We build and maintain control panels, and need a single-pole holder for one bolted-tag fuse link, screwed to the panel.
Fitters isolate the circuit first, then pull the link out by hand. The holder is not a switch.

1. Volume is 100,000 a year. Factory cost is to be £3.00 or less, without the link.
2. It takes a BS 88-2 size A1 link with offset tags: fixing centres 44.5 mm, overall length 55.6 mm, body 36.5 mm long and 14.1 mm across. Tags are 11.1 mm wide and 0.8 mm thick, with open 4.7 mm slots, and bear 8.4 mm from the barrel's axis.
3. Rating is 20 A, 690 V AC, 50 Hz, 80 kA with a suitable link, in air up to 40 °C. Allow 8 mm clearance and 10 mm creepage between the two ends, and from live metal to the panel, its screw and the handle's face.
4. One copper cable of 2 to 10 mm² enters at each end, with its axis 16 mm above the panel. Our cable sleeve needs an 11.8 mm hole with a seat 13.8 mm across and 0.5 mm deep, and its inner groove takes an 8.6 mm opening.
5. Service threads are those in our stores: 1/4 BSF for cables, tightened to 2.26 N m, and 4BA for tags, tightened to 1.2 N m.
6. It fixes from the front with one M5 cheese-head screw, in panels already drilled.
7. Cables are connected from the front, with hand tools, after the holder is on the panel.
8. It must fit within 90 mm along the cables, 30 mm across and 65 mm out from the panel.
9. The link comes out by a straight pull of 20 to 80 N, without a tool, and must not be touchable until both its ends are disconnected.
10. Once wired and sleeved, a 12 mm test finger reaches nothing live, with the link in place or removed.

**Design reasoning**

**Where the barrel goes**

The link and the cables fix most of the layout. I have a barrel 14.1 mm across, two terminals with their cables 16 mm above the panel, and a space 30 mm wide and 65 mm high. Something must also pull out by hand, so the link rides in a carrier that plugs into a fixed base.

Laying the barrel beside the terminals would give a short holder. An 11 mm terminal, two 1 mm contact legs, two 0.6 mm springs, the barrel and two 2.4 mm walls add up to 11 + 2 + 1.2 + 14.1 + 4.8 = 33.1 mm, which is over the width. Putting the barrel above the terminals also shortens it. The terminal covers' roofs are 31.5 mm above the panel, so with 1 mm of air the barrel's underside would be at 32.5 mm. I can hang it at 21.5 mm if it sits between the terminals. The 11 mm difference would take my 55 mm height to 66 mm, also too much.

So the barrel hangs between the terminals, parallel to the cables. The covers' inner faces are 38.9 mm apart and the link's body is 36.5 mm long, which leaves 1.2 mm at each end. The tags bear at 37 mm and the barrel's axis lies at 28.6 mm. The holder comes out at 79.4 x 27 x 55 mm.

**A contact that keeps its grip when warm**

Each end needs a sliding contact for 20 A that a hand can part. I use a brass fork whose two legs straddle the terminal block. Brass legs could supply all the force themselves, but 30 N at the end of a 16.5 mm leg, 8 x 1 mm in section, gives 30 x 16.5 / 1.33 = 370 MPa, held for years in warm brass. It would relax. I let the brass carry the current and put a stainless spring stirrup behind the legs.

The stirrup is 0.6 x 8 mm strip, clamped under the block. Its arms are bent 3.5 degrees too far in, so the legs push them out by about 0.7 mm. As a 13 mm cantilever an arm gives 3 x 190,000 x 0.144 / 13³ = 37 N/mm, or 26 N. The foot also flexes, so I expect about 21 N. The leg's own preload should bring the contact near 30 N.

Friction acts on both faces of four legs: 4 x (30 + 21) x 0.2 = 41 N. The arms' crests also sit behind turned-out toes on the legs, which adds a detent against vibration. I estimate a pull of 40 to 70 N with greased contacts.

The legs carry 20 / (2 x 8 x 1) = 1.25 A/mm². They slide over 5 mm of flat flank before reaching the block's rounded edge, which wipes the faces at each change.

**Terminals**

The block is brass, 11 x 19 x 12.5 mm, with a 5.8 mm tunnel for the cable. The 1/4 BSF screw presses a loose pad onto the conductor, so the strands are not twisted. At 2.26 N m the screw pushes with about 2.26 / (0.2 x 0.00635) = 1,800 N. That force closes inside the block and never loads the moulding.

An M3 screw from the back holds the block. I put it 4 mm to one side of the clamp's axis, so the pad bears over solid brass. The block's inner end sits between moulded flats. With the M3 screw about 8 mm away, the clamp torque becomes roughly 2,260 / 8 = 280 N on the moulding.

The tag screw needs more thread than 1 mm strip can give. A fork and head milled in one piece would take about 50 g of brass bar for 10 g of parts, which the £3.00 aim rules out. I stamp the fork and back it with a sawn brass bar 5 mm thick, tapped 4BA. The tag bolts directly against the fork, so the bar carries no current.

**Keeping fingers and voltage apart**

With the carrier out, the terminals may still be live. A fixed cover would need a screwdriver opening over each clamp screw. That would stop a finger, but leave the live screw open to a stray tool. I use a removable nylon shroud, whose roof has only two 3 mm slots for the fork's legs. It latches under ledges in the base. A blade presses its inner wall in while pliers lift its tab. This makes wiring slower, but a pull alone does not expose the terminal.

The carrier has aprons at its sides that reach down to 21 mm, while the base's rim is at 38 mm there. They hide the link's barrel for 17 mm of pull. Beyond their ends the skirt's edge starts to clear the sloping rim at 9 mm. By then even the tips of the fork's toes are above the block.

The contact screws are live, with heads facing the handle and the panel. Nylon caps cover them. In front, the path from the washer round the cap is about 1.3 + 9.8 = 11.1 mm. At the back there is only 4.9 mm of depth, so the base has a collar standing inside the cap, and the folded path is about 11.5 mm.

**Making 100,000 a year**

Base and carrier are compression moulded in melamine, which does not soften near warm contacts or creep under the screws as a thermoplastic would. Both have drafted walls and no moulded threads. The base needs a side core for each cable entry, and the carrier a slide for each finger recess. The latch windows are cored from the back, which saves further slides.

Shrouds and caps are injection moulded in flame-retardant PA6. Forks and stirrups come off progressive dies, laid out to bend across the grain. Blocks and fork heads are sawn from drawn bar, so the bar's own faces serve as contact and locating faces. Clamp screws are turned. Pads and fuse screws are cold headed. M3 screws and spring washers are bought.

**Order of assembly**

Stirrups and blocks go into the base from the front. Their screws follow from the back, then the caps, pressed in and glued. Pads are peened into the clamp screws, the screws are started, and the shrouds snap on. In the carrier, heads and forks are screwed from the front and capped. The link is bolted in, the legs are greased and the carrier is plugged in.

**Check against the brief**

1. Volume: met by the choice of processes. Cost: not costed. Moulding, stamping and sawn bar serve it, but parts and assembly must be priced against the £3.00 before tools are ordered.
2. Link: met. Seats are at 44.5 mm centres, and the fork's 4 mm threaded collar clears the tag in the open end of its 4.7 mm slot.
3. Distances: met. The shortest of the listed paths is about 11 mm, round the front caps. Temperature rise and 80 kA: to be tested. A 550 V link limits the circuit to 550 V.
4. Cables: met. The tunnel is 5.8 mm, the pad closes to 0.55 mm from its floor, and the entries have the stated hole and seat. The shrouds' arches give the sleeve's groove its 8.6 mm opening.
5. Threads: met. Tightening torques: to be tested, above all the clamp torque on the moulded flats.
6. Fixing: met, with 6.6 mm of floor under the M5 head.
7. Wiring from the front: met, once the carrier and shroud are off.
8. Size: met, at 79.4 x 27 x 55 mm.
9. Pull force: to be tested. With the arms and legs each bent 1 degree too little, contact force would fall to about 15 N a leg. A tolerance for both bends has to be worked out before release, from the contact's heating and the 20 to 80 N pull. Link covered until disconnected: met. The toes clear the block at 8.8 mm, before any gap has opened that a finger could enter.
10. Test finger: met when wired and sleeved. Without a sleeve, a finger at the end hole comes within about 1 mm of the block, so an unwired entry is not protected.

There is no lock. The fitter keeps the carrier to secure an isolation.

design.py (build123d, millimetres) builds the pieces and their assembly, and ends with product, the parts list, where each made piece names the folder of its shop programs. Its other words: bodies: what moves as one, the first standing still; joins: how the copies of a body hold; joints: a tree, each at 0 in the pose drawn; after: joints that move first; holds_by: the pair that keeps a setting, or hand, or load; flexible: thin and springy; stops: copies that meet at the end of a range; order: each copy with the way it comes from, and how far; show: about six seconds of the product at work; stands: false if it is held, hung or bolted down; mounted: what a wall, door or bench holds; set: formed after fitting; comes_out: pulls right out; bends: pressed aside as the other moves; limbs: a latch, tab or flap that bends as part of its piece; yearly: how many are made in a year; spec: the ratings, loads, sizes and flows of such a product; tools: tool points with their payload.

FILE: design.py
"""Pull-out fuse holder for a BS 88 A1 link: 20 A, 690 V, front connected."""
from math import cos, radians, sin, sqrt, tan

from build123d import *


# X runs along the holder, Y across it and Z out from the panel; screws, washers and caps stand on their own Z axis.
LENGTH, WIDTH, HEIGHT, CORNER_R = 79.4, 27, 55, 4.5
WALL, DRAFT, POCKET_DRAFT, PLAY = 2.4, 0.6, 1, 0.2
TERMINAL_X = 29.4
CLAMP_X, FIXING_X, SHROUD_X = 26.4, 30.4, 28.1  # the clamp bears on solid brass, beside the block's fixing hole
RIM_Z, NOTCH_Z, NOTCH_FLOOR, NOTCH_MOUTH, NOTCH_R = 50.3, 38, 29, 65.6, 2
CABLE_Z, ENTRY_D, SLEEVE_SEAT_D, SLEEVE_SEAT_DEPTH = 16, 11.8, 13.8, 0.5
LEAD_IN = 0.8  # on the rim, the skirt and the shrouds' stops

# Base: inside and back
MOUNT_D, MOUNT_BORE_D, MOUNT_FLOOR = 5.5, 9.5, 6.6  # for an ISO 1207 M5 panel screw
DECK_Z, WELL_Z, WELL_W, SLEEVE_WELL_W, ROOT_R = 16, 7.4, 17, 13, 0.5
FLANK_PLAY, SAWN_PLAY = 0.25, 0.35
STOP_T, STOP_H, STOP_PLAY, WINDOW_T, WINDOW_W = 3.2, 4.5, 0.15, 1.6, 4.4
KEY_X, KEY_L, KEY_W, KEY_H = 23.2, 2, 2.3, 3
BACK_L, BACK_W, BACK_DEPTH, BACK_RIB, BACK_BOSS_D = 73.6, 21.4, 1, 2.4, 15.5
POCKET_X, POCKET_L, POCKET_DEPTH, POCKET_R = 10.3, 9.5, 13, 1.5
CORE_OUT_X, CORE_OUT_Y, CORE_OUT_D, CORE_OUT_DEPTH = 4.8, 7.5, 6.4, 5

# Carrier
FLANGE_Z, FLANGE_LOW_Z, FLANGE_FLOOR, FLANGE_MOUTH, FLANGE_R = 53.9, 41.6, 27.4, 65, 1.4
KEEL_FLOOR, KEEL_MOUTH, NOTCH_GAP = 28.4, 63.8, 0.3  # the flange clears the notch and seats at its ends
GRIP_L, GRIP_W, GRIP_R, GRIP_EDGE_R, WAIST_L, WAIST_W, SHOULDER_R = 76.4, 22.8, 2.2, 0.8, 29.4, 16.2, 1.2
SCOOP_Z, SCOOP_L, SCOOP_H, SCOOP_R, SCOOP_FLOOR_R, SCOOP_DRAFT, WEB = 47, 30.1, 12.8, 2.5, 1.2, 5, 6.6
PANEL_L, PANEL_W, PANEL_END_L, PANEL_WAIST, PANEL_R, PANEL_DEPTH = 46, 16.4, 6, 10.2, 0.9, 0.3
BLEND_R, DIVIDER_X, DIVIDER_L, PIN_MARK_Z, PIN_MARK_D = 0.25, -13, 8.4, 49, 4.5
LAND_DEPTH, SEAM_W = 0.1, 0.3  # the mould's witness lines, as a shallow step and a hairline
SKIRT_Z, SKIRT_T, SKIRT_PLAY, TROUGH_Z = 32, 1.9, 0.3, 37.2
APRON_Z, APRON_L, APRON_SLOPE, DIMPLE_DEPTH, DIMPLE_TAPER = 21, 36.5, 4, 1.3, 30

# Contact screws and the caps over their heads, with over 10 of creepage round each cap for 690 V
DISC_D, CAP_SUNK, CAP_EDGE_R = 10, 0.2, 0.3
DISC_DEPTH, PLUG_D, PLUG_DEPTH, COLLAR_D, COLLAR_H = 10, 12.4, 4.9, 9.9, 3.1
HEAD_ROOM_D, CAP_WALL, CAP_GAP, BAND_H, BAND_GRIP = 7.4, 1.4, 0.1, 2.8, 0.1
M3_D, M3_PITCH, M3_CLEAR, M3_HEAD_D, M3_HEAD_H = 3, 0.5, 3.4, 5.6, 2.4  # ISO 7045
BLOCK_SCREW_L, FORK_SCREW_L = 8, 10
WAVE_BORE, WAVE_D, WAVE_T = 3.2, 7, 0.5  # DIN 137 M3

# Fuse link to BS 88-2 size A1, and its 4BA screws to BS 93
LINK_L, LINK_CENTRES, LINK_BODY_L, LINK_D, LINK_OFFSET = 55.6, 44.5, 36.5, 14.1, 8.4
LINK_TUBE_D, LINK_CAP_L, TAG_W, TAG_T, TAG_H, TAG_SLOT, TAG_SLOPE = 13.3, 7.8, 11.1, 0.8, 12.5, 4.7, 80
BA_D, BA_PITCH, BA_CLEAR, BA_L, BA_TIP_D, BA_TIP_L = 3.6, 0.66, 4.1, 8, 2.6, 1.2
BA_HEAD_D, BA_HEAD_H, BA_HEAD_R, BA_SLOT_W, BA_SLOT_DEPTH = 6.4, 2.2, 1, 1, 1.1
WASHER_BORE, WASHER_D, WASHER_T = 3.7, 7, 0.4  # DIN 137 A 3.5

# Terminal block, its 1/4 BSF clamp screw to BS 84, and the screw's non-twist pad
BLOCK_L, BLOCK_W, BLOCK_H, BLOCK_R, BLOCK_TAIL, TUNNEL_D = 12.5, 11, 19, 1.5, 4.7, 5.8
BSF_D, BSF_PITCH, BSF_DEPTH = 6.35, 25.4 / 26, 11
CLAMP_L, NOSE_L, CLAMP_CHAMFER, CLAMP_SLOT_W, CLAMP_SLOT_DEPTH = 9, 2, 0.6, 1.2, 2.4
CLAMP_BORE, CLAMP_BORE_L, CLAMP_COUNTERBORE = 2.1, 5.5, 3
PAD_Z, PAD_D, PAD_H, PAD_FLAT_D, PAD_BEVEL_H = 18, 5, 2, 3.4, 1
STEM_D, STEM_FLOAT, PEEN_D, PEEN_H = 2, 0.15, 2.7, 0.6

# Fork contact, drawn as it sits on the block; its legs are bent LEG_FREE degrees further
SEAT_Z, CONTACT_Z, FORK_L = 37, 20.5, 15
HEAD_W, HEAD_H, FORK_COLLAR_H = 10, 5, 1.1
LEG_W, LEG_T, LEG_R, LEG_LEAN, LEG_FREE = 8, 1, 1, 5, 1
TOE_R, TOE_ANGLE, TOE_L = 4, 8, 1.6

# Backing stirrup, drawn as it sits; its arms are bent STIRRUP_FREE degrees further
STIRRUP_T, STIRRUP_R, STIRRUP_FREE = 0.6, 2.4, 3.5
KNEE_ANGLE, KNEE_L, FLARE_ANGLE, FLARE_L = 25, 0.7, 30, 2.7

# Shroud
SHROUD_L, SHROUD_W, SHROUD_H, SHROUD_T, SHROUD_R, SHROUD_LEAD_IN = 17.3, 21.1, 15.5, 1, 1.7, 0.4
ARCH_D = 8.6  # takes the groove of a cable sleeve
SLOT_Y, SLOT_L, SLOT_W = 6.3, 9.2, 3
TONGUE_L, TONGUE_FLEX, SLIT_W = 14, 5.2, 1.4
BARB_Y, BARB_W, BARB_OUT, BARB_Z, BARB_LAND = 5, 3.4, 0.85, 2.3, 0.3
GUIDE_Z, TAB_X, TAB_L, TAB_H = 6.2, 2.3, 7, 3.4

BLOCK_Z = WELL_Z + STIRRUP_T
TUNNEL_Z = CABLE_Z - BLOCK_Z
TAG_X = LINK_CENTRES / 2 - TERMINAL_X
HEAD_X = (LEG_W - FORK_L) / 2
HEAD_Z = SEAT_Z + LEG_T
STOP_X = SHROUD_X - SHROUD_L / 2 - STOP_PLAY
CLAMP_IN = PAD_Z - CABLE_Z + sqrt(TUNNEL_D**2 - PAD_FLAT_D**2) / 2  # until the pad meets the tunnel's floor
CLAMP_OUT = BLOCK_Z + BLOCK_H - PAD_Z - PAD_H - NOSE_L  # until the thread leaves the block


def lean(height, angle=DRAFT):
    return height * tan(radians(angle))


def level(z):
    return Plane.XY.offset(z)


def notched(top, low, floor, mouth):
    """Side view of all that lies under a rim with a trapezoidal notch."""
    half = [(floor / 2, low), (mouth / 2, top), (LENGTH, top), (LENGTH, -HEIGHT)]
    with BuildSketch(mode=Mode.PRIVATE) as side:
        Polygon(*half[::-1], *[(-x, z) for x, z in half], align=None)
        fillet(side.vertices().filter_by_position(Axis.X, -mouth, mouth), NOTCH_R)
    return Plane.XZ * side.sketch


UNDER_RIM = notched(RIM_Z, NOTCH_Z, NOTCH_FLOOR, NOTCH_MOUTH)
UNDER_FLANGE = notched(RIM_Z, NOTCH_Z + NOTCH_GAP, KEEL_FLOOR, KEEL_MOUTH)
UNDER_FLANGE_TOP = notched(FLANGE_Z, FLANGE_LOW_Z, FLANGE_FLOOR, FLANGE_MOUTH)
SLEEVE_SEAT_X = LENGTH / 2 - lean(RIM_Z - CABLE_Z) - SLEEVE_SEAT_DEPTH


def latch_windows():
    """Cored up from the pockets in the back; their roofs are the ledges under which the shrouds latch."""
    with BuildPart() as windows:
        with BuildSketch(level(POCKET_DEPTH)), GridLocations(2 * (STOP_X + STOP_PLAY) - WINDOW_T, 2 * BARB_Y, 2, 2):
            Rectangle(WINDOW_T, WINDOW_W)
        extrude(amount=DECK_Z + BARB_Z + PLAY - POCKET_DEPTH, taper=DRAFT)
    return windows.part


def make_base():
    room_end = LENGTH / 2 - WALL - lean(RIM_Z - DECK_Z)
    channel_start = CLAMP_X - BLOCK_TAIL - SAWN_PLAY
    outward, windows = (Align.MIN, Align.CENTER), latch_windows()
    with BuildPart() as base:
        with BuildSketch(level(RIM_Z)):
            RectangleRounded(LENGTH, WIDTH, CORNER_R)
        extrude(amount=-RIM_Z, taper=DRAFT)
        with BuildSketch(level(RIM_Z)):
            RectangleRounded(LENGTH - 2 * WALL, WIDTH - 2 * WALL, CORNER_R - WALL)
        extrude(amount=DECK_Z - RIM_Z, taper=DRAFT, mode=Mode.SUBTRACT)
        extrude(UNDER_RIM, WIDTH, both=True, mode=Mode.INTERSECT)
        chamfer([e for e in base.edges() if all(v.Z > DECK_Z + WALL and 2 * abs(v.X) < LENGTH - WALL
                                                and 2 * abs(v.Y) < WIDTH - WALL for v in e.vertices())], LEAD_IN)

        # A channel whose flats take each block's clamp torque, then wells for stirrup and sleeve
        with BuildSketch(level(DECK_Z)):
            with PolarLocations(channel_start, 2):
                RectangleRounded(BLOCK_L, BLOCK_W + 2 * FLANK_PLAY, ROOT_R, align=outward)
            with PolarLocations(TERMINAL_X, 2):
                RectangleRounded(LEG_W + 3 * PLAY, WELL_W, ROOT_R)
                RectangleRounded(room_end - TERMINAL_X, SLEEVE_WELL_W, ROOT_R, align=outward)
        extrude(amount=WELL_Z - DECK_Z, taper=DRAFT, mode=Mode.SUBTRACT)

        # A stop at the inner end of each shroud, and keys that let the shroud in one way round only
        with BuildSketch(level(DECK_Z)), PolarLocations(STOP_X - STOP_T / 2, 2):
            Rectangle(STOP_T, WIDTH - 2 * WALL)
        extrude(amount=STOP_H, taper=DRAFT)
        chamfer([e for e in base.edges(Select.LAST).filter_by(Axis.Y).group_by(Axis.Z)[-1]
                 if abs(e.center().X) > STOP_X - STOP_T / 2], LEAD_IN)
        with BuildSketch(level(DECK_Z)), GridLocations(2 * KEY_X, WIDTH - 2 * WALL - KEY_W, 2, 2):
            Rectangle(KEY_L, KEY_W)
        extrude(amount=KEY_H, taper=POCKET_DRAFT)

        # Ribbed pockets in the back
        pocket_w = (BACK_W - BACK_RIB) / 2
        with BuildSketch() as relief:
            Rectangle(BACK_L, BACK_W)
            Rectangle(2 * POCKET_X + POCKET_L, BACK_W, mode=Mode.SUBTRACT)
            Rectangle(BACK_L, BACK_RIB, mode=Mode.SUBTRACT)
            with PolarLocations(FIXING_X, 2):
                Circle(BACK_BOSS_D / 2, mode=Mode.SUBTRACT)
                Rectangle(BACK_BOSS_D, PLUG_D, align=outward, mode=Mode.SUBTRACT)
            fillet(relief.vertices(), POCKET_R / 2)
        extrude(amount=BACK_DEPTH, mode=Mode.SUBTRACT)
        with BuildSketch() as pockets, GridLocations(2 * POCKET_X + POCKET_L, BACK_RIB + pocket_w, 2, 2):
            RectangleRounded(POCKET_L, pocket_w, POCKET_R)
        extrude(amount=BACK_DEPTH, mode=Mode.SUBTRACT)
        extrude(level(BACK_DEPTH) * pockets.sketch, POCKET_DEPTH - BACK_DEPTH, taper=POCKET_DRAFT, mode=Mode.SUBTRACT)
        with BuildSketch(), Locations((CORE_OUT_X, -CORE_OUT_Y), (-CORE_OUT_X, CORE_OUT_Y)):
            Circle(CORE_OUT_D / 2)
        extrude(amount=CORE_OUT_DEPTH, taper=POCKET_DRAFT, mode=Mode.SUBTRACT)
        add(windows, mode=Mode.SUBTRACT)

        # Recesses for the plugs, each with a collar that stands up inside its plug as a creepage barrier
        with BuildSketch(Plane.XZ), Locations((FIXING_X, 0)):
            collar_z, draft = PLUG_DEPTH - COLLAR_H, lean(COLLAR_H, POCKET_DRAFT)
            Polygon((0, 0), (PLUG_D / 2, 0), (PLUG_D / 2, BAND_H), (PLUG_D / 2 - draft, PLUG_DEPTH), (COLLAR_D / 2, PLUG_DEPTH),
                    (COLLAR_D / 2 - draft, collar_z), (HEAD_ROOM_D / 2, collar_z), (HEAD_ROOM_D / 2 - draft, PLUG_DEPTH),
                    (0, PLUG_DEPTH), align=None)
        recess = revolve(axis=Axis((FIXING_X, 0, 0), (0, 0, 1)), mode=Mode.PRIVATE)
        with PolarLocations(0, 2):
            add(recess, mode=Mode.SUBTRACT)

        # Holes for the M5 panel screw and the contact screws
        with BuildSketch(level(DECK_Z)):
            Circle(MOUNT_BORE_D / 2)
        extrude(amount=MOUNT_FLOOR - DECK_Z, taper=DRAFT, mode=Mode.SUBTRACT)
        Hole(MOUNT_D / 2)
        with PolarLocations(FIXING_X, 2):
            Hole(M3_CLEAR / 2)

        # Cable entries, with a seat for the shoulder of a 13.5 sleeve
        with PolarLocations(LENGTH / 2, 2), Locations(Location((0, 0, CABLE_Z), (0, 90, 0))):
            CounterBoreHole(ENTRY_D / 2, SLEEVE_SEAT_D / 2, LENGTH / 2 - SLEEVE_SEAT_X, 1.5 * WALL)
    return base.part


def make_carrier():
    with BuildPart() as flange:
        with BuildSketch(level(SKIRT_Z)):
            RectangleRounded(LENGTH, WIDTH, CORNER_R)
        extrude(amount=HEIGHT)
        extrude(UNDER_FLANGE_TOP, WIDTH, both=True, mode=Mode.INTERSECT)
        upper = [e for e in flange.edges() if e.bounding_box().min.Z > NOTCH_Z]
        fillet([e for e in upper if abs(e.center().Y) > WALL or abs(e.center().X) > GRIP_L / 2], FLANGE_R)
        extrude(UNDER_FLANGE, WIDTH, both=True, mode=Mode.SUBTRACT)

    with BuildPart() as grip:
        with BuildSketch(level(NOTCH_Z)) as plan:
            RectangleRounded(GRIP_L, GRIP_W, GRIP_R)
            with PolarLocations(GRIP_W / 2, 2, start_angle=90):
                Trapezoid(WAIST_L, (GRIP_W - WAIST_W) / 2, 90 - SCOOP_DRAFT, rotation=90,
                          align=(Align.CENTER, Align.MIN), mode=Mode.SUBTRACT)
            fillet(plan.vertices().filter_by_position(Axis.X, -WAIST_L, WAIST_L), SHOULDER_R)
        extrude(amount=HEIGHT - NOTCH_Z, taper=DRAFT)
        fillet(grip.edges().group_by(Axis.Z)[-1], GRIP_EDGE_R)
        extrude(UNDER_FLANGE, WIDTH, both=True, mode=Mode.SUBTRACT)

    with BuildPart() as scoops:
        with BuildSketch(Plane.XZ.offset(WIDTH / 2)), Locations((0, SCOOP_Z)):
            RectangleRounded(SCOOP_L, SCOOP_H, SCOOP_R)
        extrude(amount=(WEB - WIDTH) / 2, taper=SCOOP_DRAFT)
        fillet(scoops.edges().group_by(Axis.Y)[-1], SCOOP_FLOOR_R)
        with BuildSketch(Plane.XZ.offset(WEB / 2)), Locations((0, PIN_MARK_Z)):
            Circle(PIN_MARK_D / 2)
        extrude(amount=-LAND_DEPTH)
        mirror(about=Plane.XZ)

    skirt_l, skirt_w = LENGTH - 2 * (WALL + SKIRT_PLAY), WIDTH - 2 * (WALL + SKIRT_PLAY)
    # The skirt's sides run on between the shrouds as aprons, which hide the link until long after the contacts part
    with BuildPart() as skirt:
        with BuildSketch(level(RIM_Z)):
            RectangleRounded(skirt_l, skirt_w, CORNER_R - WALL)
        extrude(amount=APRON_Z - RIM_Z, taper=DRAFT)
        with BuildSketch(Plane.XZ), Locations((0, APRON_Z)):
            Rectangle(LENGTH, SKIRT_Z - APRON_Z, align=(Align.CENTER, Align.MIN))
            Trapezoid(APRON_L + 2 * lean(SKIRT_Z - APRON_Z, APRON_SLOPE), SKIRT_Z - APRON_Z, 90 + APRON_SLOPE,
                      align=(Align.CENTER, Align.MIN), mode=Mode.SUBTRACT)
        extrude(amount=WIDTH, both=True, mode=Mode.SUBTRACT)
        chamfer([e for e in skirt.edges() if e.bounding_box().max.Z < NOTCH_Z
                 and (abs(e.center().Y) > WALL or abs(e.center().X) > TERMINAL_X)], LEAD_IN)
        extrude(UNDER_FLANGE, WIDTH, both=True, mode=Mode.INTERSECT)

    with BuildPart() as carrier:
        # Skirt that guides in the base, flange, and grip with its finger recesses
        add(skirt.part)
        add(flange.part)
        add(grip.part)
        fillet([e for e in carrier.edges(Select.NEW) if e.center().Z > NOTCH_Z + NOTCH_GAP + PLAY], BLEND_R)
        add(scoops.part, mode=Mode.SUBTRACT)

        # Sunk rating panel with its dividing rib, the lands from it to the discs, and the seam beyond each disc
        with BuildSketch(level(HEIGHT)) as panel:
            Rectangle(PANEL_L, PANEL_WAIST)
            with GridLocations(PANEL_L - PANEL_END_L, 0, 2, 1):
                Rectangle(PANEL_END_L, PANEL_W)
            fillet(panel.vertices(), PANEL_R)
        extrude(amount=-PANEL_DEPTH, mode=Mode.SUBTRACT)
        with BuildSketch(level(HEIGHT - PANEL_DEPTH)), Locations((DIVIDER_X, 0)):
            Rectangle(2 * SEAM_W, DIVIDER_L)
        extrude(amount=PANEL_DEPTH)
        with BuildSketch(level(HEIGHT)):
            Rectangle(2 * TERMINAL_X, DISC_D - 2 * LAND_DEPTH)
        extrude(amount=-LAND_DEPTH, mode=Mode.SUBTRACT)
        with BuildSketch(Plane.XZ), Locations((0, RIM_Z)):
            Rectangle(2 * LENGTH, HEIGHT, align=(Align.CENTER, Align.MIN))
            for length, top, r in ((LENGTH, FLANGE_Z, FLANGE_R), (GRIP_L - 2 * lean(HEIGHT - NOTCH_Z), HEIGHT, GRIP_EDGE_R)):
                RectangleRounded(length - 2 * LAND_DEPTH, 2 * (top - LAND_DEPTH - RIM_Z), r, mode=Mode.SUBTRACT)
        extrude(amount=SEAM_W / 2, both=True, mode=Mode.SUBTRACT)

        # Trough for the link, stepped pockets whose flats register the forks, and dimples for the fuse screws' tips
        with BuildSketch(level(APRON_Z)):
            RectangleRounded(skirt_l - 2 * SKIRT_T, skirt_w - 2 * SKIRT_T, POCKET_R)
        extrude(amount=TROUGH_Z - APRON_Z, taper=DRAFT, mode=Mode.SUBTRACT)
        for x, length, width, top in ((0, LEG_W, WELL_W - 2 * PLAY, HEAD_Z + 2 * PLAY),
                                      (HEAD_X, FORK_L, HEAD_W + 2 * PLAY, HEAD_Z + HEAD_H)):
            with BuildSketch(level(TROUGH_Z)), PolarLocations(TERMINAL_X + x, 2):
                RectangleRounded(length + 6 * PLAY, width, ROOT_R)
            extrude(amount=top - TROUGH_Z, taper=DRAFT, mode=Mode.SUBTRACT)
        with BuildSketch(level(HEAD_Z + HEAD_H)), PolarLocations(LINK_CENTRES / 2, 2):
            Circle(BA_CLEAR / 2)
        extrude(amount=DIMPLE_DEPTH, taper=DIMPLE_TAPER, mode=Mode.SUBTRACT)

        # Recesses for the discs, parallel at the mouth, and holes for the contact screws
        with BuildSketch(level(HEIGHT - BAND_H)) as mouths, PolarLocations(TERMINAL_X, 2):
            Circle(DISC_D / 2)
        extrude(amount=BAND_H - DISC_DEPTH, taper=POCKET_DRAFT, mode=Mode.SUBTRACT)
        extrude(mouths.sketch, BAND_H, mode=Mode.SUBTRACT)
        with PolarLocations(TERMINAL_X, 2):
            Hole(M3_CLEAR / 2)
    return carrier.part


def cap(recess_d, depth, bore):
    """A cup over a live screw head; the band under its face is a press fit in the recess's mouth."""
    top, band_z = depth - CAP_SUNK, depth - BAND_H
    band_r, body_r, room_h = (recess_d + BAND_GRIP) / 2, recess_d / 2 - CAP_GAP, top - CAP_WALL
    with BuildPart() as cup:
        with BuildSketch(Plane.XZ) as section:
            Polygon((bore / 2, 0), (body_r - lean(band_z, POCKET_DRAFT), 0), (body_r, band_z),
                    (band_r, band_z + CAP_EDGE_R), (band_r, top), (0, top), (0, room_h),
                    (bore / 2 - lean(room_h), room_h), align=None)
            fillet([row.sort_by(Axis.X)[-1] for row in section.vertices().group_by(Axis.Y)[-2:]], CAP_EDGE_R)
        revolve(axis=Axis.Z)
    return cup.part


def make_red_disc():
    return cap(DISC_D, DISC_DEPTH, HEAD_ROOM_D)


def make_rear_plug():
    """Its wall fills the groove round the base's collar."""
    return cap(PLUG_D, PLUG_DEPTH, COLLAR_D + 2 * CAP_GAP)


def make_shroud():
    tongue_x = SHROUD_T - SHROUD_L / 2
    key_end = KEY_X + KEY_L / 2 + 2 * PLAY - SHROUD_X
    block_end = CLAMP_X - BLOCK_TAIL + BLOCK_L + SAWN_PLAY - SHROUD_X
    wall_x, roof_z = SHROUD_L / 2 - SHROUD_T, SHROUD_H - SHROUD_T
    with BuildPart() as shroud:
        with BuildSketch():
            RectangleRounded(SHROUD_L, SHROUD_W, SHROUD_R)
        extrude(amount=SHROUD_H, taper=DRAFT)
        fillet(shroud.edges().group_by(Axis.Z)[-1], SHROUD_T)
        chamfer(shroud.edges().group_by(Axis.Z)[0], SHROUD_LEAD_IN)
        with BuildSketch():
            RectangleRounded(SHROUD_L - 2 * SHROUD_T, SHROUD_W - 2 * SHROUD_T, SHROUD_R - SHROUD_T)
        extrude(amount=roof_z, taper=DRAFT, mode=Mode.SUBTRACT)
        fillet(shroud.edges(Select.LAST).group_by(Axis.Z)[-1], ROOT_R)

        # Funnelled slots that pass the fork's legs but no finger
        with BuildSketch(level(SHROUD_H)), Locations((TERMINAL_X - SHROUD_X, 0)), GridLocations(0, 2 * SLOT_Y, 1, 2):
            RectangleRounded(SLOT_L, SLOT_W, ROOT_R)
        extrude(amount=-2 * SHROUD_T, mode=Mode.SUBTRACT)
        chamfer(shroud.edges(Select.LAST).group_by(Axis.Z)[-1], SHROUD_LEAD_IN)

        # Tab by which pliers lift the shroud out while a blade presses its tongue in
        with BuildSketch(level(SHROUD_H)), Locations((TAB_X, 0)):
            SlotOverall(TAB_L, SHROUD_T)
        extrude(amount=TAB_H, taper=DRAFT)
        fillet(shroud.edges(Select.LAST).group_by(Axis.Z)[0], ROOT_R)

        # Arch for the sleeve, under a rib that guides on the block's end and keeps the shroud from tipping
        with BuildSketch(Plane.YZ):
            Circle(ARCH_D / 2)
        extrude(amount=SHROUD_L, mode=Mode.SUBTRACT)
        with BuildSketch(level(roof_z)), Locations((wall_x, 0)):
            Rectangle(wall_x - block_end, SHROUD_T, align=(Align.MAX, Align.CENTER))
        extrude(amount=GUIDE_Z - roof_z, taper=DRAFT)
        chamfer(shroud.edges(Select.LAST).group_by(Axis.Z)[0].sort_by(Axis.X)[0], SHROUD_T)

        # Slits free the inner wall as a tongue, and open into notches for the base's keys
        with BuildSketch(Plane.XZ) as slit:
            Polygon((tongue_x, 0), (key_end + LEAD_IN, 0), (key_end, KEY_H + PLAY), (tongue_x + SLIT_W, KEY_H + PLAY),
                    (tongue_x + SLIT_W - lean(TONGUE_L), TONGUE_L), (tongue_x + lean(TONGUE_L), TONGUE_L), align=None)
            fillet(slit.vertices().filter_by_position(Axis.Y, KEY_H, SHROUD_H), ROOT_R)
        extrude(amount=SHROUD_W, both=True, mode=Mode.SUBTRACT)

        # Two barbs, ramped to go in and square to stay
        with BuildSketch(Plane.XZ.offset(BARB_Y), Plane.XZ.offset(-BARB_Y)), Locations((-SHROUD_L / 2, 0)):
            Polygon((SHROUD_LEAD_IN, 0), (SHROUD_LEAD_IN, BARB_Z), (-BARB_OUT, BARB_Z), (-BARB_OUT, BARB_Z - BARB_LAND), align=None)
        extrude(amount=BARB_W / 2, both=True)
    return shroud.part


def make_terminal_block():
    """Built about the clamp screw's axis."""
    with BuildPart() as block:
        with BuildSketch(Plane.YZ.offset(-BLOCK_TAIL)):
            RectangleRounded(BLOCK_W, BLOCK_H, BLOCK_R, align=(Align.CENTER, Align.MIN))
            with Locations((0, TUNNEL_Z)):
                Circle(TUNNEL_D / 2, mode=Mode.SUBTRACT)
        extrude(amount=BLOCK_L)
        # 1/4 BSF from the front, M3 from the back
        with Locations((0, 0, BLOCK_H)):
            Hole(BSF_D / 2, BSF_DEPTH)
        with Locations(Location((FIXING_X - CLAMP_X, 0, 0), (180, 0, 0))):
            Hole(M3_D / 2, TUNNEL_Z)
    return block.part


def make_clamp_screw():
    """Its plain nose lets the pad reach the tunnel's floor before the thread meets the run-out in the block."""
    r, c = BSF_D / 2, CLAMP_CHAMFER
    with BuildPart() as screw:
        with BuildSketch(Plane.XZ):
            Polygon((0, 0), (PAD_D / 2, 0), (PAD_D / 2, NOSE_L), (r, NOSE_L + r - PAD_D / 2),
                    (r, CLAMP_L - c), (r - c, CLAMP_L), (0, CLAMP_L), align=None)
        revolve(axis=Axis.Z)
        with Locations((0, 0, CLAMP_L)):
            CounterBoreHole(CLAMP_BORE / 2, CLAMP_COUNTERBORE / 2, CLAMP_L - CLAMP_BORE_L)
            Box(BSF_D, CLAMP_SLOT_W, 2 * CLAMP_SLOT_DEPTH, mode=Mode.SUBTRACT)
    return screw.part


def make_clamp_pad():
    """Stands still on the conductor while the screw turns; its stem is peened over loosely in the screw's counterbore."""
    peen_z = PAD_H + CLAMP_BORE_L + STEM_FLOAT
    with BuildPart() as pad:
        with BuildSketch(Plane.XZ):
            Polygon((0, 0), (PAD_FLAT_D / 2, 0), (PAD_D / 2, PAD_BEVEL_H), (PAD_D / 2, PAD_H), (STEM_D / 2, PAD_H),
                    (STEM_D / 2, peen_z), (PEEN_D / 2, peen_z), (PEEN_D / 2, peen_z + PEEN_H), (0, peen_z + PEEN_H), align=None)
        revolve(axis=Axis.Z)
    return pad.part


def strip_u(runs, tail, thickness):
    """A U of strip that stands on Z = 0. Runs go out from its middle: a straight, then a bend's angle and inner radius."""
    with BuildPart() as strip:
        with BuildSketch(Plane.YZ):
            with BuildLine():
                at, way = Vector(0, thickness / 2), Vector(1, 0)
                for straight, angle, radius in runs:
                    run = Line(at, at + way * straight)
                    bend = JernArc(run @ 1, way, radius + thickness / 2, angle)
                    at, way = bend @ 1, bend % 1
                Line(at, at + way * tail)
            trace(line_width=thickness)
        extrude(amount=LEG_W / 2, both=True)
        mirror(about=Plane.XZ)
    return strip.part


def stirrup_runs():
    """Each arm's crest lies in the crook of a leg's toe, straight behind the line of contact."""
    mid_r, crest_r, knee = STIRRUP_R + STIRRUP_T / 2, STIRRUP_R + STIRRUP_T, radians(KNEE_ANGLE)
    foot = BLOCK_W / 2 + LEG_T + 2 * mid_r * (1 - cos(knee)) + KNEE_L * sin(knee) - STIRRUP_R
    arm = CONTACT_Z - WELL_Z - crest_r - 2 * mid_r * sin(knee) - KNEE_L * cos(knee)
    return [(foot, 90, STIRRUP_R), (arm, KNEE_ANGLE, STIRRUP_R), (KNEE_L, -KNEE_ANGLE - FLARE_ANGLE, STIRRUP_R)]


def make_stirrup():
    arms = strip_u(stirrup_runs(), FLARE_L, STIRRUP_T)
    with BuildPart() as stirrup:
        add(arms)
        with Locations((FIXING_X - TERMINAL_X, 0)):
            Hole(M3_CLEAR / 2)
    return stirrup.part


def fork_runs():
    """Each leg leans in to a crown on the block's flank; its toe turns out again as lead-in and detent."""
    crown_r, slant = TOE_R + LEG_T, radians(LEG_LEAN)
    leg = (SEAT_Z - CONTACT_Z - LEG_R - (LEG_R + crown_r) * sin(slant)) / cos(slant)
    bridge = BLOCK_W / 2 + crown_r * (1 - cos(slant)) + leg * sin(slant) - LEG_R * cos(slant)
    return [(bridge, 90 + LEG_LEAN, LEG_R), (leg, -LEG_LEAN - TOE_ANGLE, TOE_R)]


def make_fork_contact():
    """Legs up. The link's tag is screwed straight onto the lug, so the head carries no current."""
    legs = strip_u(fork_runs(), TOE_L, LEG_T)
    with BuildPart() as fork:
        add(legs)
        with BuildSketch() as lug:
            Rectangle(LEG_W, TAG_W)
            with Locations((HEAD_X, 0)):
                Rectangle(FORK_L, HEAD_W)
            fillet(lug.vertices().group_by(Axis.X)[1].sort_by(Axis.Y)[1:3], ROOT_R)
        extrude(amount=LEG_T)
        # Drawn collar, tapped M3
        with BuildSketch(level(LEG_T)):
            Circle((M3_D + LEG_T) / 2)
        extrude(amount=FORK_COLLAR_H)
        Hole(M3_D / 2)
        with Locations((TAG_X, 0)):
            Hole(BA_CLEAR / 2)
    return fork.part


def make_fork_head():
    """Backs the fork, and is tapped 4BA for the fuse screw, whose torque it leads into the carrier's flats."""
    with BuildPart() as head:
        with BuildSketch(), Locations((HEAD_X, 0)):
            Rectangle(FORK_L, HEAD_W)
        extrude(amount=HEAD_H)
        Hole(M3_CLEAR / 2)
        with Locations((TAG_X, 0)):
            Hole(BA_D / 2)
    return head.part


def make_fuse_screw():
    with BuildPart() as screw:
        with BuildSketch(Plane.XZ) as section:
            Polygon((0, -BA_L), (BA_TIP_D / 2, -BA_L), (BA_D / 2, BA_TIP_L - BA_L), (BA_D / 2, 0),
                    (BA_HEAD_D / 2, 0), (BA_HEAD_D / 2, BA_HEAD_H), (0, BA_HEAD_H), align=None)
            fillet(section.vertices().group_by(Axis.X)[-1].sort_by(Axis.Y)[-1], BA_HEAD_R)
        revolve(axis=Axis.Z)
        with Locations((0, 0, BA_HEAD_H)):
            Box(2 * BA_HEAD_D, BA_SLOT_W, 2 * BA_SLOT_DEPTH, mode=Mode.SUBTRACT)
    return screw.part


def make_contact_screw(length):
    with BuildPart() as screw:
        Cylinder(M3_HEAD_D / 2, M3_HEAD_H, align=(Align.CENTER, Align.CENTER, Align.MIN))
        fillet(screw.edges().sort_by(Axis.Z)[-1], M3_HEAD_H / 2)
        Cylinder(M3_D / 2, length, align=(Align.CENTER, Align.CENTER, Align.MAX))
        with Locations((0, 0, M3_HEAD_H)), PolarLocations(0, 2, angular_range=180):
            Box(M3_D, M3_D / 5, M3_HEAD_H, mode=Mode.SUBTRACT)
    return screw.part


def make_washer(bore, outside, thickness):
    """A spring washer, pressed flat."""
    with BuildPart() as washer:
        Cylinder(outside / 2, thickness, align=(Align.CENTER, Align.CENTER, Align.MIN))
        Hole(bore / 2)
    return washer.part


def make_fuse_link():
    """The bought link's sand-filled ceramic barrel, between its caps."""
    with BuildPart() as link:
        Cylinder(LINK_TUBE_D / 2, LINK_BODY_L - 2 * (TAG_T + LINK_CAP_L), rotation=(0, 90, 0))
    return link.part


def make_link_end():
    """A cap of the bought link, with its offset tag, which bears on Z = 0."""
    cap_end, below = LINK_BODY_L / 2 - TAG_T, (Align.MIN, Align.CENTER, Align.MAX)
    with BuildPart() as end:
        with Locations((cap_end - LINK_CAP_L / 2, 0, -LINK_OFFSET)):
            Cylinder(LINK_D / 2, LINK_CAP_L, rotation=(0, 90, 0))
        fillet(end.edges().sort_by(Axis.X)[-1], TAG_T)
        with BuildSketch(Plane.YZ.offset(cap_end)):
            Trapezoid(TAG_W, TAG_H, TAG_SLOPE, rotation=180, align=(Align.CENTER, Align.MIN))
        extrude(amount=TAG_T)
        with Locations((cap_end, 0)):
            Box(LINK_L / 2 - cap_end, TAG_W, TAG_T, align=below)
        with BuildSketch(), Locations((LINK_L / 2, 0)):
            SlotCenterToCenter(LINK_L - LINK_CENTRES, TAG_SLOT)
        extrude(amount=-TAG_T, mode=Mode.SUBTRACT)
    return end.part


# Cables, their sleeves and the panel screw are the installer's.
HOLDER = Location((0, 0, LENGTH / 2), (0, -90, 0))
FRONT, BACK = [-1, 0, 0], [1, 0, 0]
PULL, LIFT = 55, 35


def ends(z, x=TERMINAL_X, flip=0):
    """The places of a piece at the upper and the lower end."""
    return [HOLDER * Rot(0, 0, turn) * Location((x, 0, z), (flip, 0, 0)) for turn in (0, 180)]


def pair(name):
    return [f"{name}-1", f"{name}-2"]


if __name__ == "__main__":
    stirrup, block, clamp_screw, shroud = make_stirrup(), make_terminal_block(), make_clamp_screw(), make_shroud()
    pad, fork, fork_head = make_clamp_pad(), make_fork_contact(), make_fork_head()
    red_disc, rear_plug = make_red_disc(), make_rear_plug()
    block_screw, fork_screw = make_contact_screw(BLOCK_SCREW_L), make_contact_screw(FORK_SCREW_L)
    link_end, fuse_screw = make_link_end(), make_fuse_screw()
    washer, wave_washer = make_washer(WASHER_BORE, WASHER_D, WASHER_T), make_washer(WAVE_BORE, WAVE_D, WAVE_T)
    assembly = Compound(children=[
        HOLDER * make_base(),  # Base-1
        *[place * stirrup for place in ends(WELL_Z)],  # Stirrup
        *[place * block for place in ends(BLOCK_Z, CLAMP_X)],  # Terminal block
        *[place * wave_washer for place in ends(PLUG_DEPTH, FIXING_X, 180)],  # Block washer
        *[place * block_screw for place in ends(PLUG_DEPTH - WAVE_T, FIXING_X, 180)],  # Block screw
        *[place * rear_plug for place in ends(PLUG_DEPTH, FIXING_X, 180)],  # Rear plug
        *[place * clamp_screw for place in ends(PAD_Z + PAD_H, CLAMP_X)],  # Clamp screw
        *[place * pad for place in ends(PAD_Z, CLAMP_X)],  # Clamp pad
        *[place * shroud for place in ends(DECK_Z, SHROUD_X)],  # Shroud
        HOLDER * make_carrier(),  # Carrier-1
        *[place * fork_head for place in ends(HEAD_Z)],  # Fork head
        *[place * fork for place in ends(HEAD_Z, flip=180)],  # Fork contact
        *[place * wave_washer for place in ends(HEIGHT - DISC_DEPTH)],  # Fork washer
        *[place * fork_screw for place in ends(HEIGHT - DISC_DEPTH + WAVE_T)],  # Fork screw
        *[place * red_disc for place in ends(HEIGHT - DISC_DEPTH)],  # Red disc
        HOLDER * Location((0, 0, SEAT_Z - LINK_OFFSET)) * make_fuse_link(),  # Fuse link-1
        *[place * link_end for place in ends(SEAT_Z, 0)],  # Link end
        *[place * washer for place in ends(SEAT_Z - TAG_T, LINK_CENTRES / 2, 180)],  # Washer
        *[place * fuse_screw for place in ends(SEAT_Z - TAG_T - WASHER_T, LINK_CENTRES / 2, 180)],  # Fuse screw
    ])

LINK = "fuse link BS 88 A1, offset tags, gG 20 A 550 V 80 kA"  # the holder is rated 690 V; this link limits it to 550 V
LINK_COPIES = ["Fuse link-1", *pair("Link end")]
CLAMP_TURN, CLAMP_OFF = round(360 * CLAMP_IN / BSF_PITCH), -round(360 * CLAMP_OUT / BSF_PITCH)
TERMINALS = [(1, "upper", 1), (2, "lower", -1)]


def point(x, z):
    """A point on the holder's middle plane, as it stands."""
    return [-z, 0, LENGTH / 2 + x]


def thread(male, d, pitch, start, end, x=0):
    return {"male": male, "d": d, "pitch": round(pitch, 3), "from": [x, 0, start], "to": [x, 0, end]}


product = {
    "name": "BS 88 A1 pull-out fuse holder, 20 A 690 V",
    "yearly": 100000,
    "pieces": {
        "Base": {"folder": "base", "material": "melamine", "finish": "#dcddd2 plastic"},
        "Carrier": {"folder": "carrier", "material": "melamine", "finish": "#dcddd2 plastic"},
        "Red disc": {"folder": "red_disc", "material": "PA6 V0", "finish": "#b8423e plastic"},
        "Rear plug": {"folder": "rear_plug", "material": "PA6 V0", "finish": "#dcddd2 plastic"},
        "Shroud": {"folder": "shroud", "material": "PA6 V0", "finish": "#b8423e plastic"},
        "Stirrup": {"folder": "stirrup", "material": "stainless spring steel 301", "finish": "stainless steel", "flexible": True},
        "Terminal block": {"folder": "terminal_block", "material": "brass C360", "finish": "tin", "threads": [
            thread(False, BSF_D, BSF_PITCH, BLOCK_H, BLOCK_H - BSF_DEPTH),
            thread(False, M3_D, M3_PITCH, 0, TUNNEL_Z - TUNNEL_D / 2, FIXING_X - CLAMP_X)]},
        "Clamp screw": {"folder": "clamp_screw", "material": "steel C45", "finish": "zinc steel", "threads": [
            thread(True, BSF_D, BSF_PITCH, NOSE_L, CLAMP_L)]},
        "Clamp pad": {"folder": "clamp_pad", "material": "brass C260", "finish": "brass", "set": True},
        "Fork contact": {"folder": "fork_contact", "material": "brass C260", "finish": "tin", "threads": [
            thread(False, M3_D, M3_PITCH, 0, LEG_T + FORK_COLLAR_H)]},
        "Fork head": {"folder": "fork_head", "material": "brass C360", "finish": "brass", "threads": [
            thread(False, BA_D, BA_PITCH, 0, HEAD_H, TAG_X)]},
        "Fuse screw": {"folder": "fuse_screw", "material": "bolt steel 23MnB4", "finish": "zinc steel", "threads": [
            thread(True, BA_D, BA_PITCH, BA_TIP_L / 2 - BA_L, -1.5 * BA_PITCH)]},
        "Block screw": {"bought": f"ISO7045 M{M3_D}x{BLOCK_SCREW_L}"},
        "Fork screw": {"bought": f"ISO7045 M{M3_D}x{FORK_SCREW_L}"},
        "Block washer": {"bought": f"DIN137 M{M3_D}"},
        "Fork washer": {"bought": f"DIN137 M{M3_D}"},
        "Washer": {"bought": "curved spring washer DIN 137 A 3.5", "material": "spring steel", "finish": "zinc steel"},
        "Fuse link": {"bought": LINK, "material": "ceramic steatite", "finish": "white ceramic", "grams": 9},
        "Link end": {"bought": LINK, "material": "copper", "finish": "tin", "grams": 4},
    },
    "bodies": {
        "base": ["Base-1"],
        "carrier": ["Carrier-1", *LINK_COPIES, *pair("Fork contact"), *pair("Fork head"), *pair("Fork washer"),
                    *pair("Fork screw"), *pair("Red disc"), *pair("Washer"), *pair("Fuse screw")],
        **{f"{end} screw": [f"Clamp screw-{n}"] for n, end, side in TERMINALS},
        **{f"{end} pad": [f"Clamp pad-{n}"] for n, end, side in TERMINALS},
        **{f"{end} shroud": [f"Shroud-{n}"] for n, end, side in TERMINALS},
    },
    # The caps are pressed in, and bonded below their bands; the panel also traps the plugs
    "joins": [[copy, host, how] for name, host in (("Red disc", "Carrier-1"), ("Rear plug", "Base-1"))
              for copy in pair(name) for how in ("press", "glue")],
    "limbs": [{"name": f"{end} tongue", "of": f"Shroud-{n}",
               "box": [[-SHROUD_L, -SHROUD_W, -1], [SHROUD_T + (SLIT_W - SHROUD_L) / 2, SHROUD_W, TONGUE_L - ROOT_R]],
               "at": point(side * (SHROUD_X - (SHROUD_L - SHROUD_T) / 2), DECK_Z + TONGUE_L - ROOT_R),
               "axis": [0, -side, 0], "range": [0, TONGUE_FLEX]} for n, end, side in TERMINALS],
    "joints": [
        # Both stirrups hold the carrier, each behind the toes of its fork; one pair is named
        {"name": "pull", "type": "slide", "on": "base", "moves": "carrier", "at": point(0, RIM_Z), "axis": FRONT,
         "range": [0, PULL], "comes_out": True, "holds_by": ["Stirrup-1", "Fork contact-1"]},
        # A shroud lifts only while its tongue is pressed in
        *[{"name": f"{end} lift", "type": "slide", "on": "base", "moves": f"{end} shroud",
           "at": point(side * SHROUD_X, DECK_Z), "axis": FRONT, "range": [0, LIFT], "comes_out": True,
           "holds_by": [f"Shroud-{n}", "Base-1"], "after": {"pull": PULL, f"{end} tongue": TONGUE_FLEX}}
          for n, end, side in TERMINALS],
        # In use the conductor stops each screw before the tunnel's floor does
        *[{"name": f"{end} clamp", "type": "screw", "on": "base", "moves": f"{end} screw",
           "at": point(side * CLAMP_X, CABLE_Z), "axis": BACK, "pitch": round(BSF_PITCH, 3),
           "range": [CLAMP_OFF, CLAMP_TURN], "comes_out": True,
           "after": {"pull": PULL, f"{end} tongue": TONGUE_FLEX, f"{end} lift": LIFT}} for n, end, side in TERMINALS],
        *[{"name": f"{end} swivel", "type": "hinge", "on": f"{end} screw", "moves": f"{end} pad",
           "at": point(side * CLAMP_X, PAD_Z + PAD_H), "axis": FRONT} for n, end, side in TERMINALS],
    ],
    "stops": [{"joint": "pull", "at": 0, "between": ["Carrier-1", "Base-1"]},
              *[{"joint": f"{end} lift", "at": 0, "between": [f"Shroud-{n}", "Base-1"]} for n, end, side in TERMINALS],
              *[{"joint": f"{end} clamp", "at": CLAMP_TURN, "between": [f"Clamp pad-{n}", f"Terminal block-{n}"]}
                for n, end, side in TERMINALS]],
    "bends": [list(copies) for copies in zip(pair("Stirrup"), pair("Fork contact"))],
    "order": [
        {"put": ["Base-1"]},
        *[{"put": pair(name), "from": way, "travel": HEIGHT} for name, way in (
            ("Stirrup", FRONT), ("Terminal block", FRONT), ("Block washer", BACK), ("Block screw", BACK),
            ("Rear plug", BACK))],
        *[step for n, end, side in TERMINALS for step in (
            {"group": f"{end} clamp", "steps": [{"put": [f"Clamp screw-{n}"]},
                                                {"put": [f"Clamp pad-{n}"], "from": BACK, "travel": BLOCK_H}]},
            {"put": [f"@{end} clamp"], "from": FRONT, "travel": HEIGHT})],
        {"put": pair("Shroud"), "from": FRONT, "travel": HEIGHT},
        {"group": "carrier", "steps": [
            {"put": ["Carrier-1"]},
            *[{"put": copies, "from": way, "travel": HEIGHT} for copies, way in (
                (pair("Fork head"), BACK), (pair("Fork contact"), BACK), (pair("Fork washer"), FRONT), (pair("Fork screw"), FRONT),
                (pair("Red disc"), FRONT), (LINK_COPIES, BACK), (pair("Washer"), BACK), (pair("Fuse screw"), BACK))]]},
        {"put": ["@carrier"], "from": FRONT, "travel": PULL},  # the legs are greased first
    ],
    "show": [{"move": {"pull": PULL}, "seconds": 1.8},
             *[{"move": {f"{end} {joint}": to for n, end, side in TERMINALS for joint in joints}, "seconds": seconds}
               for joints, to, seconds in ((["tongue"], TONGUE_FLEX, 0.2), (["lift"], LIFT, 0.8),
                                           (["clamp", "swivel"], CLAMP_TURN / 2, 0.8), (["lift"], 0, 0.8), (["tongue"], 0, 0.2))],
             {"move": {"pull": 0}, "seconds": 1.8}],
    "stands": False,  # in use it is screwed to a panel
    "mounted": ["Base-1"],
    "spec": {
        "size": [HEIGHT, WIDTH, LENGTH], "grams": 180,
        "volts": 690, "link_volts": 550, "amps": 20, "hz": 50, "ka": 80, "watts_lost": 3,
        "ip": 20,  # only once cables and sleeves fill both entries
        "mates": [["Base-1", "panel screw hole 5.5"],
                  *[[copy, "BS 88 A1 tag seat"] for copy in pair("Fork contact")],
                  *[[copy, "cable tunnel 5.8"] for copy in pair("Terminal block")]],
        "swap": {"pull": FRONT, "grip": "Carrier-1", "release": "pull", "live": False,
                 "tools": True},  # the carrier pulls by hand; the link takes a screwdriver
        "loads": [{"joint": "pull", "newtons": 75},
                  *[{"joint": f"{end} clamp", "newton_metres": 2.26} for n, end, side in TERMINALS]],
    },
}
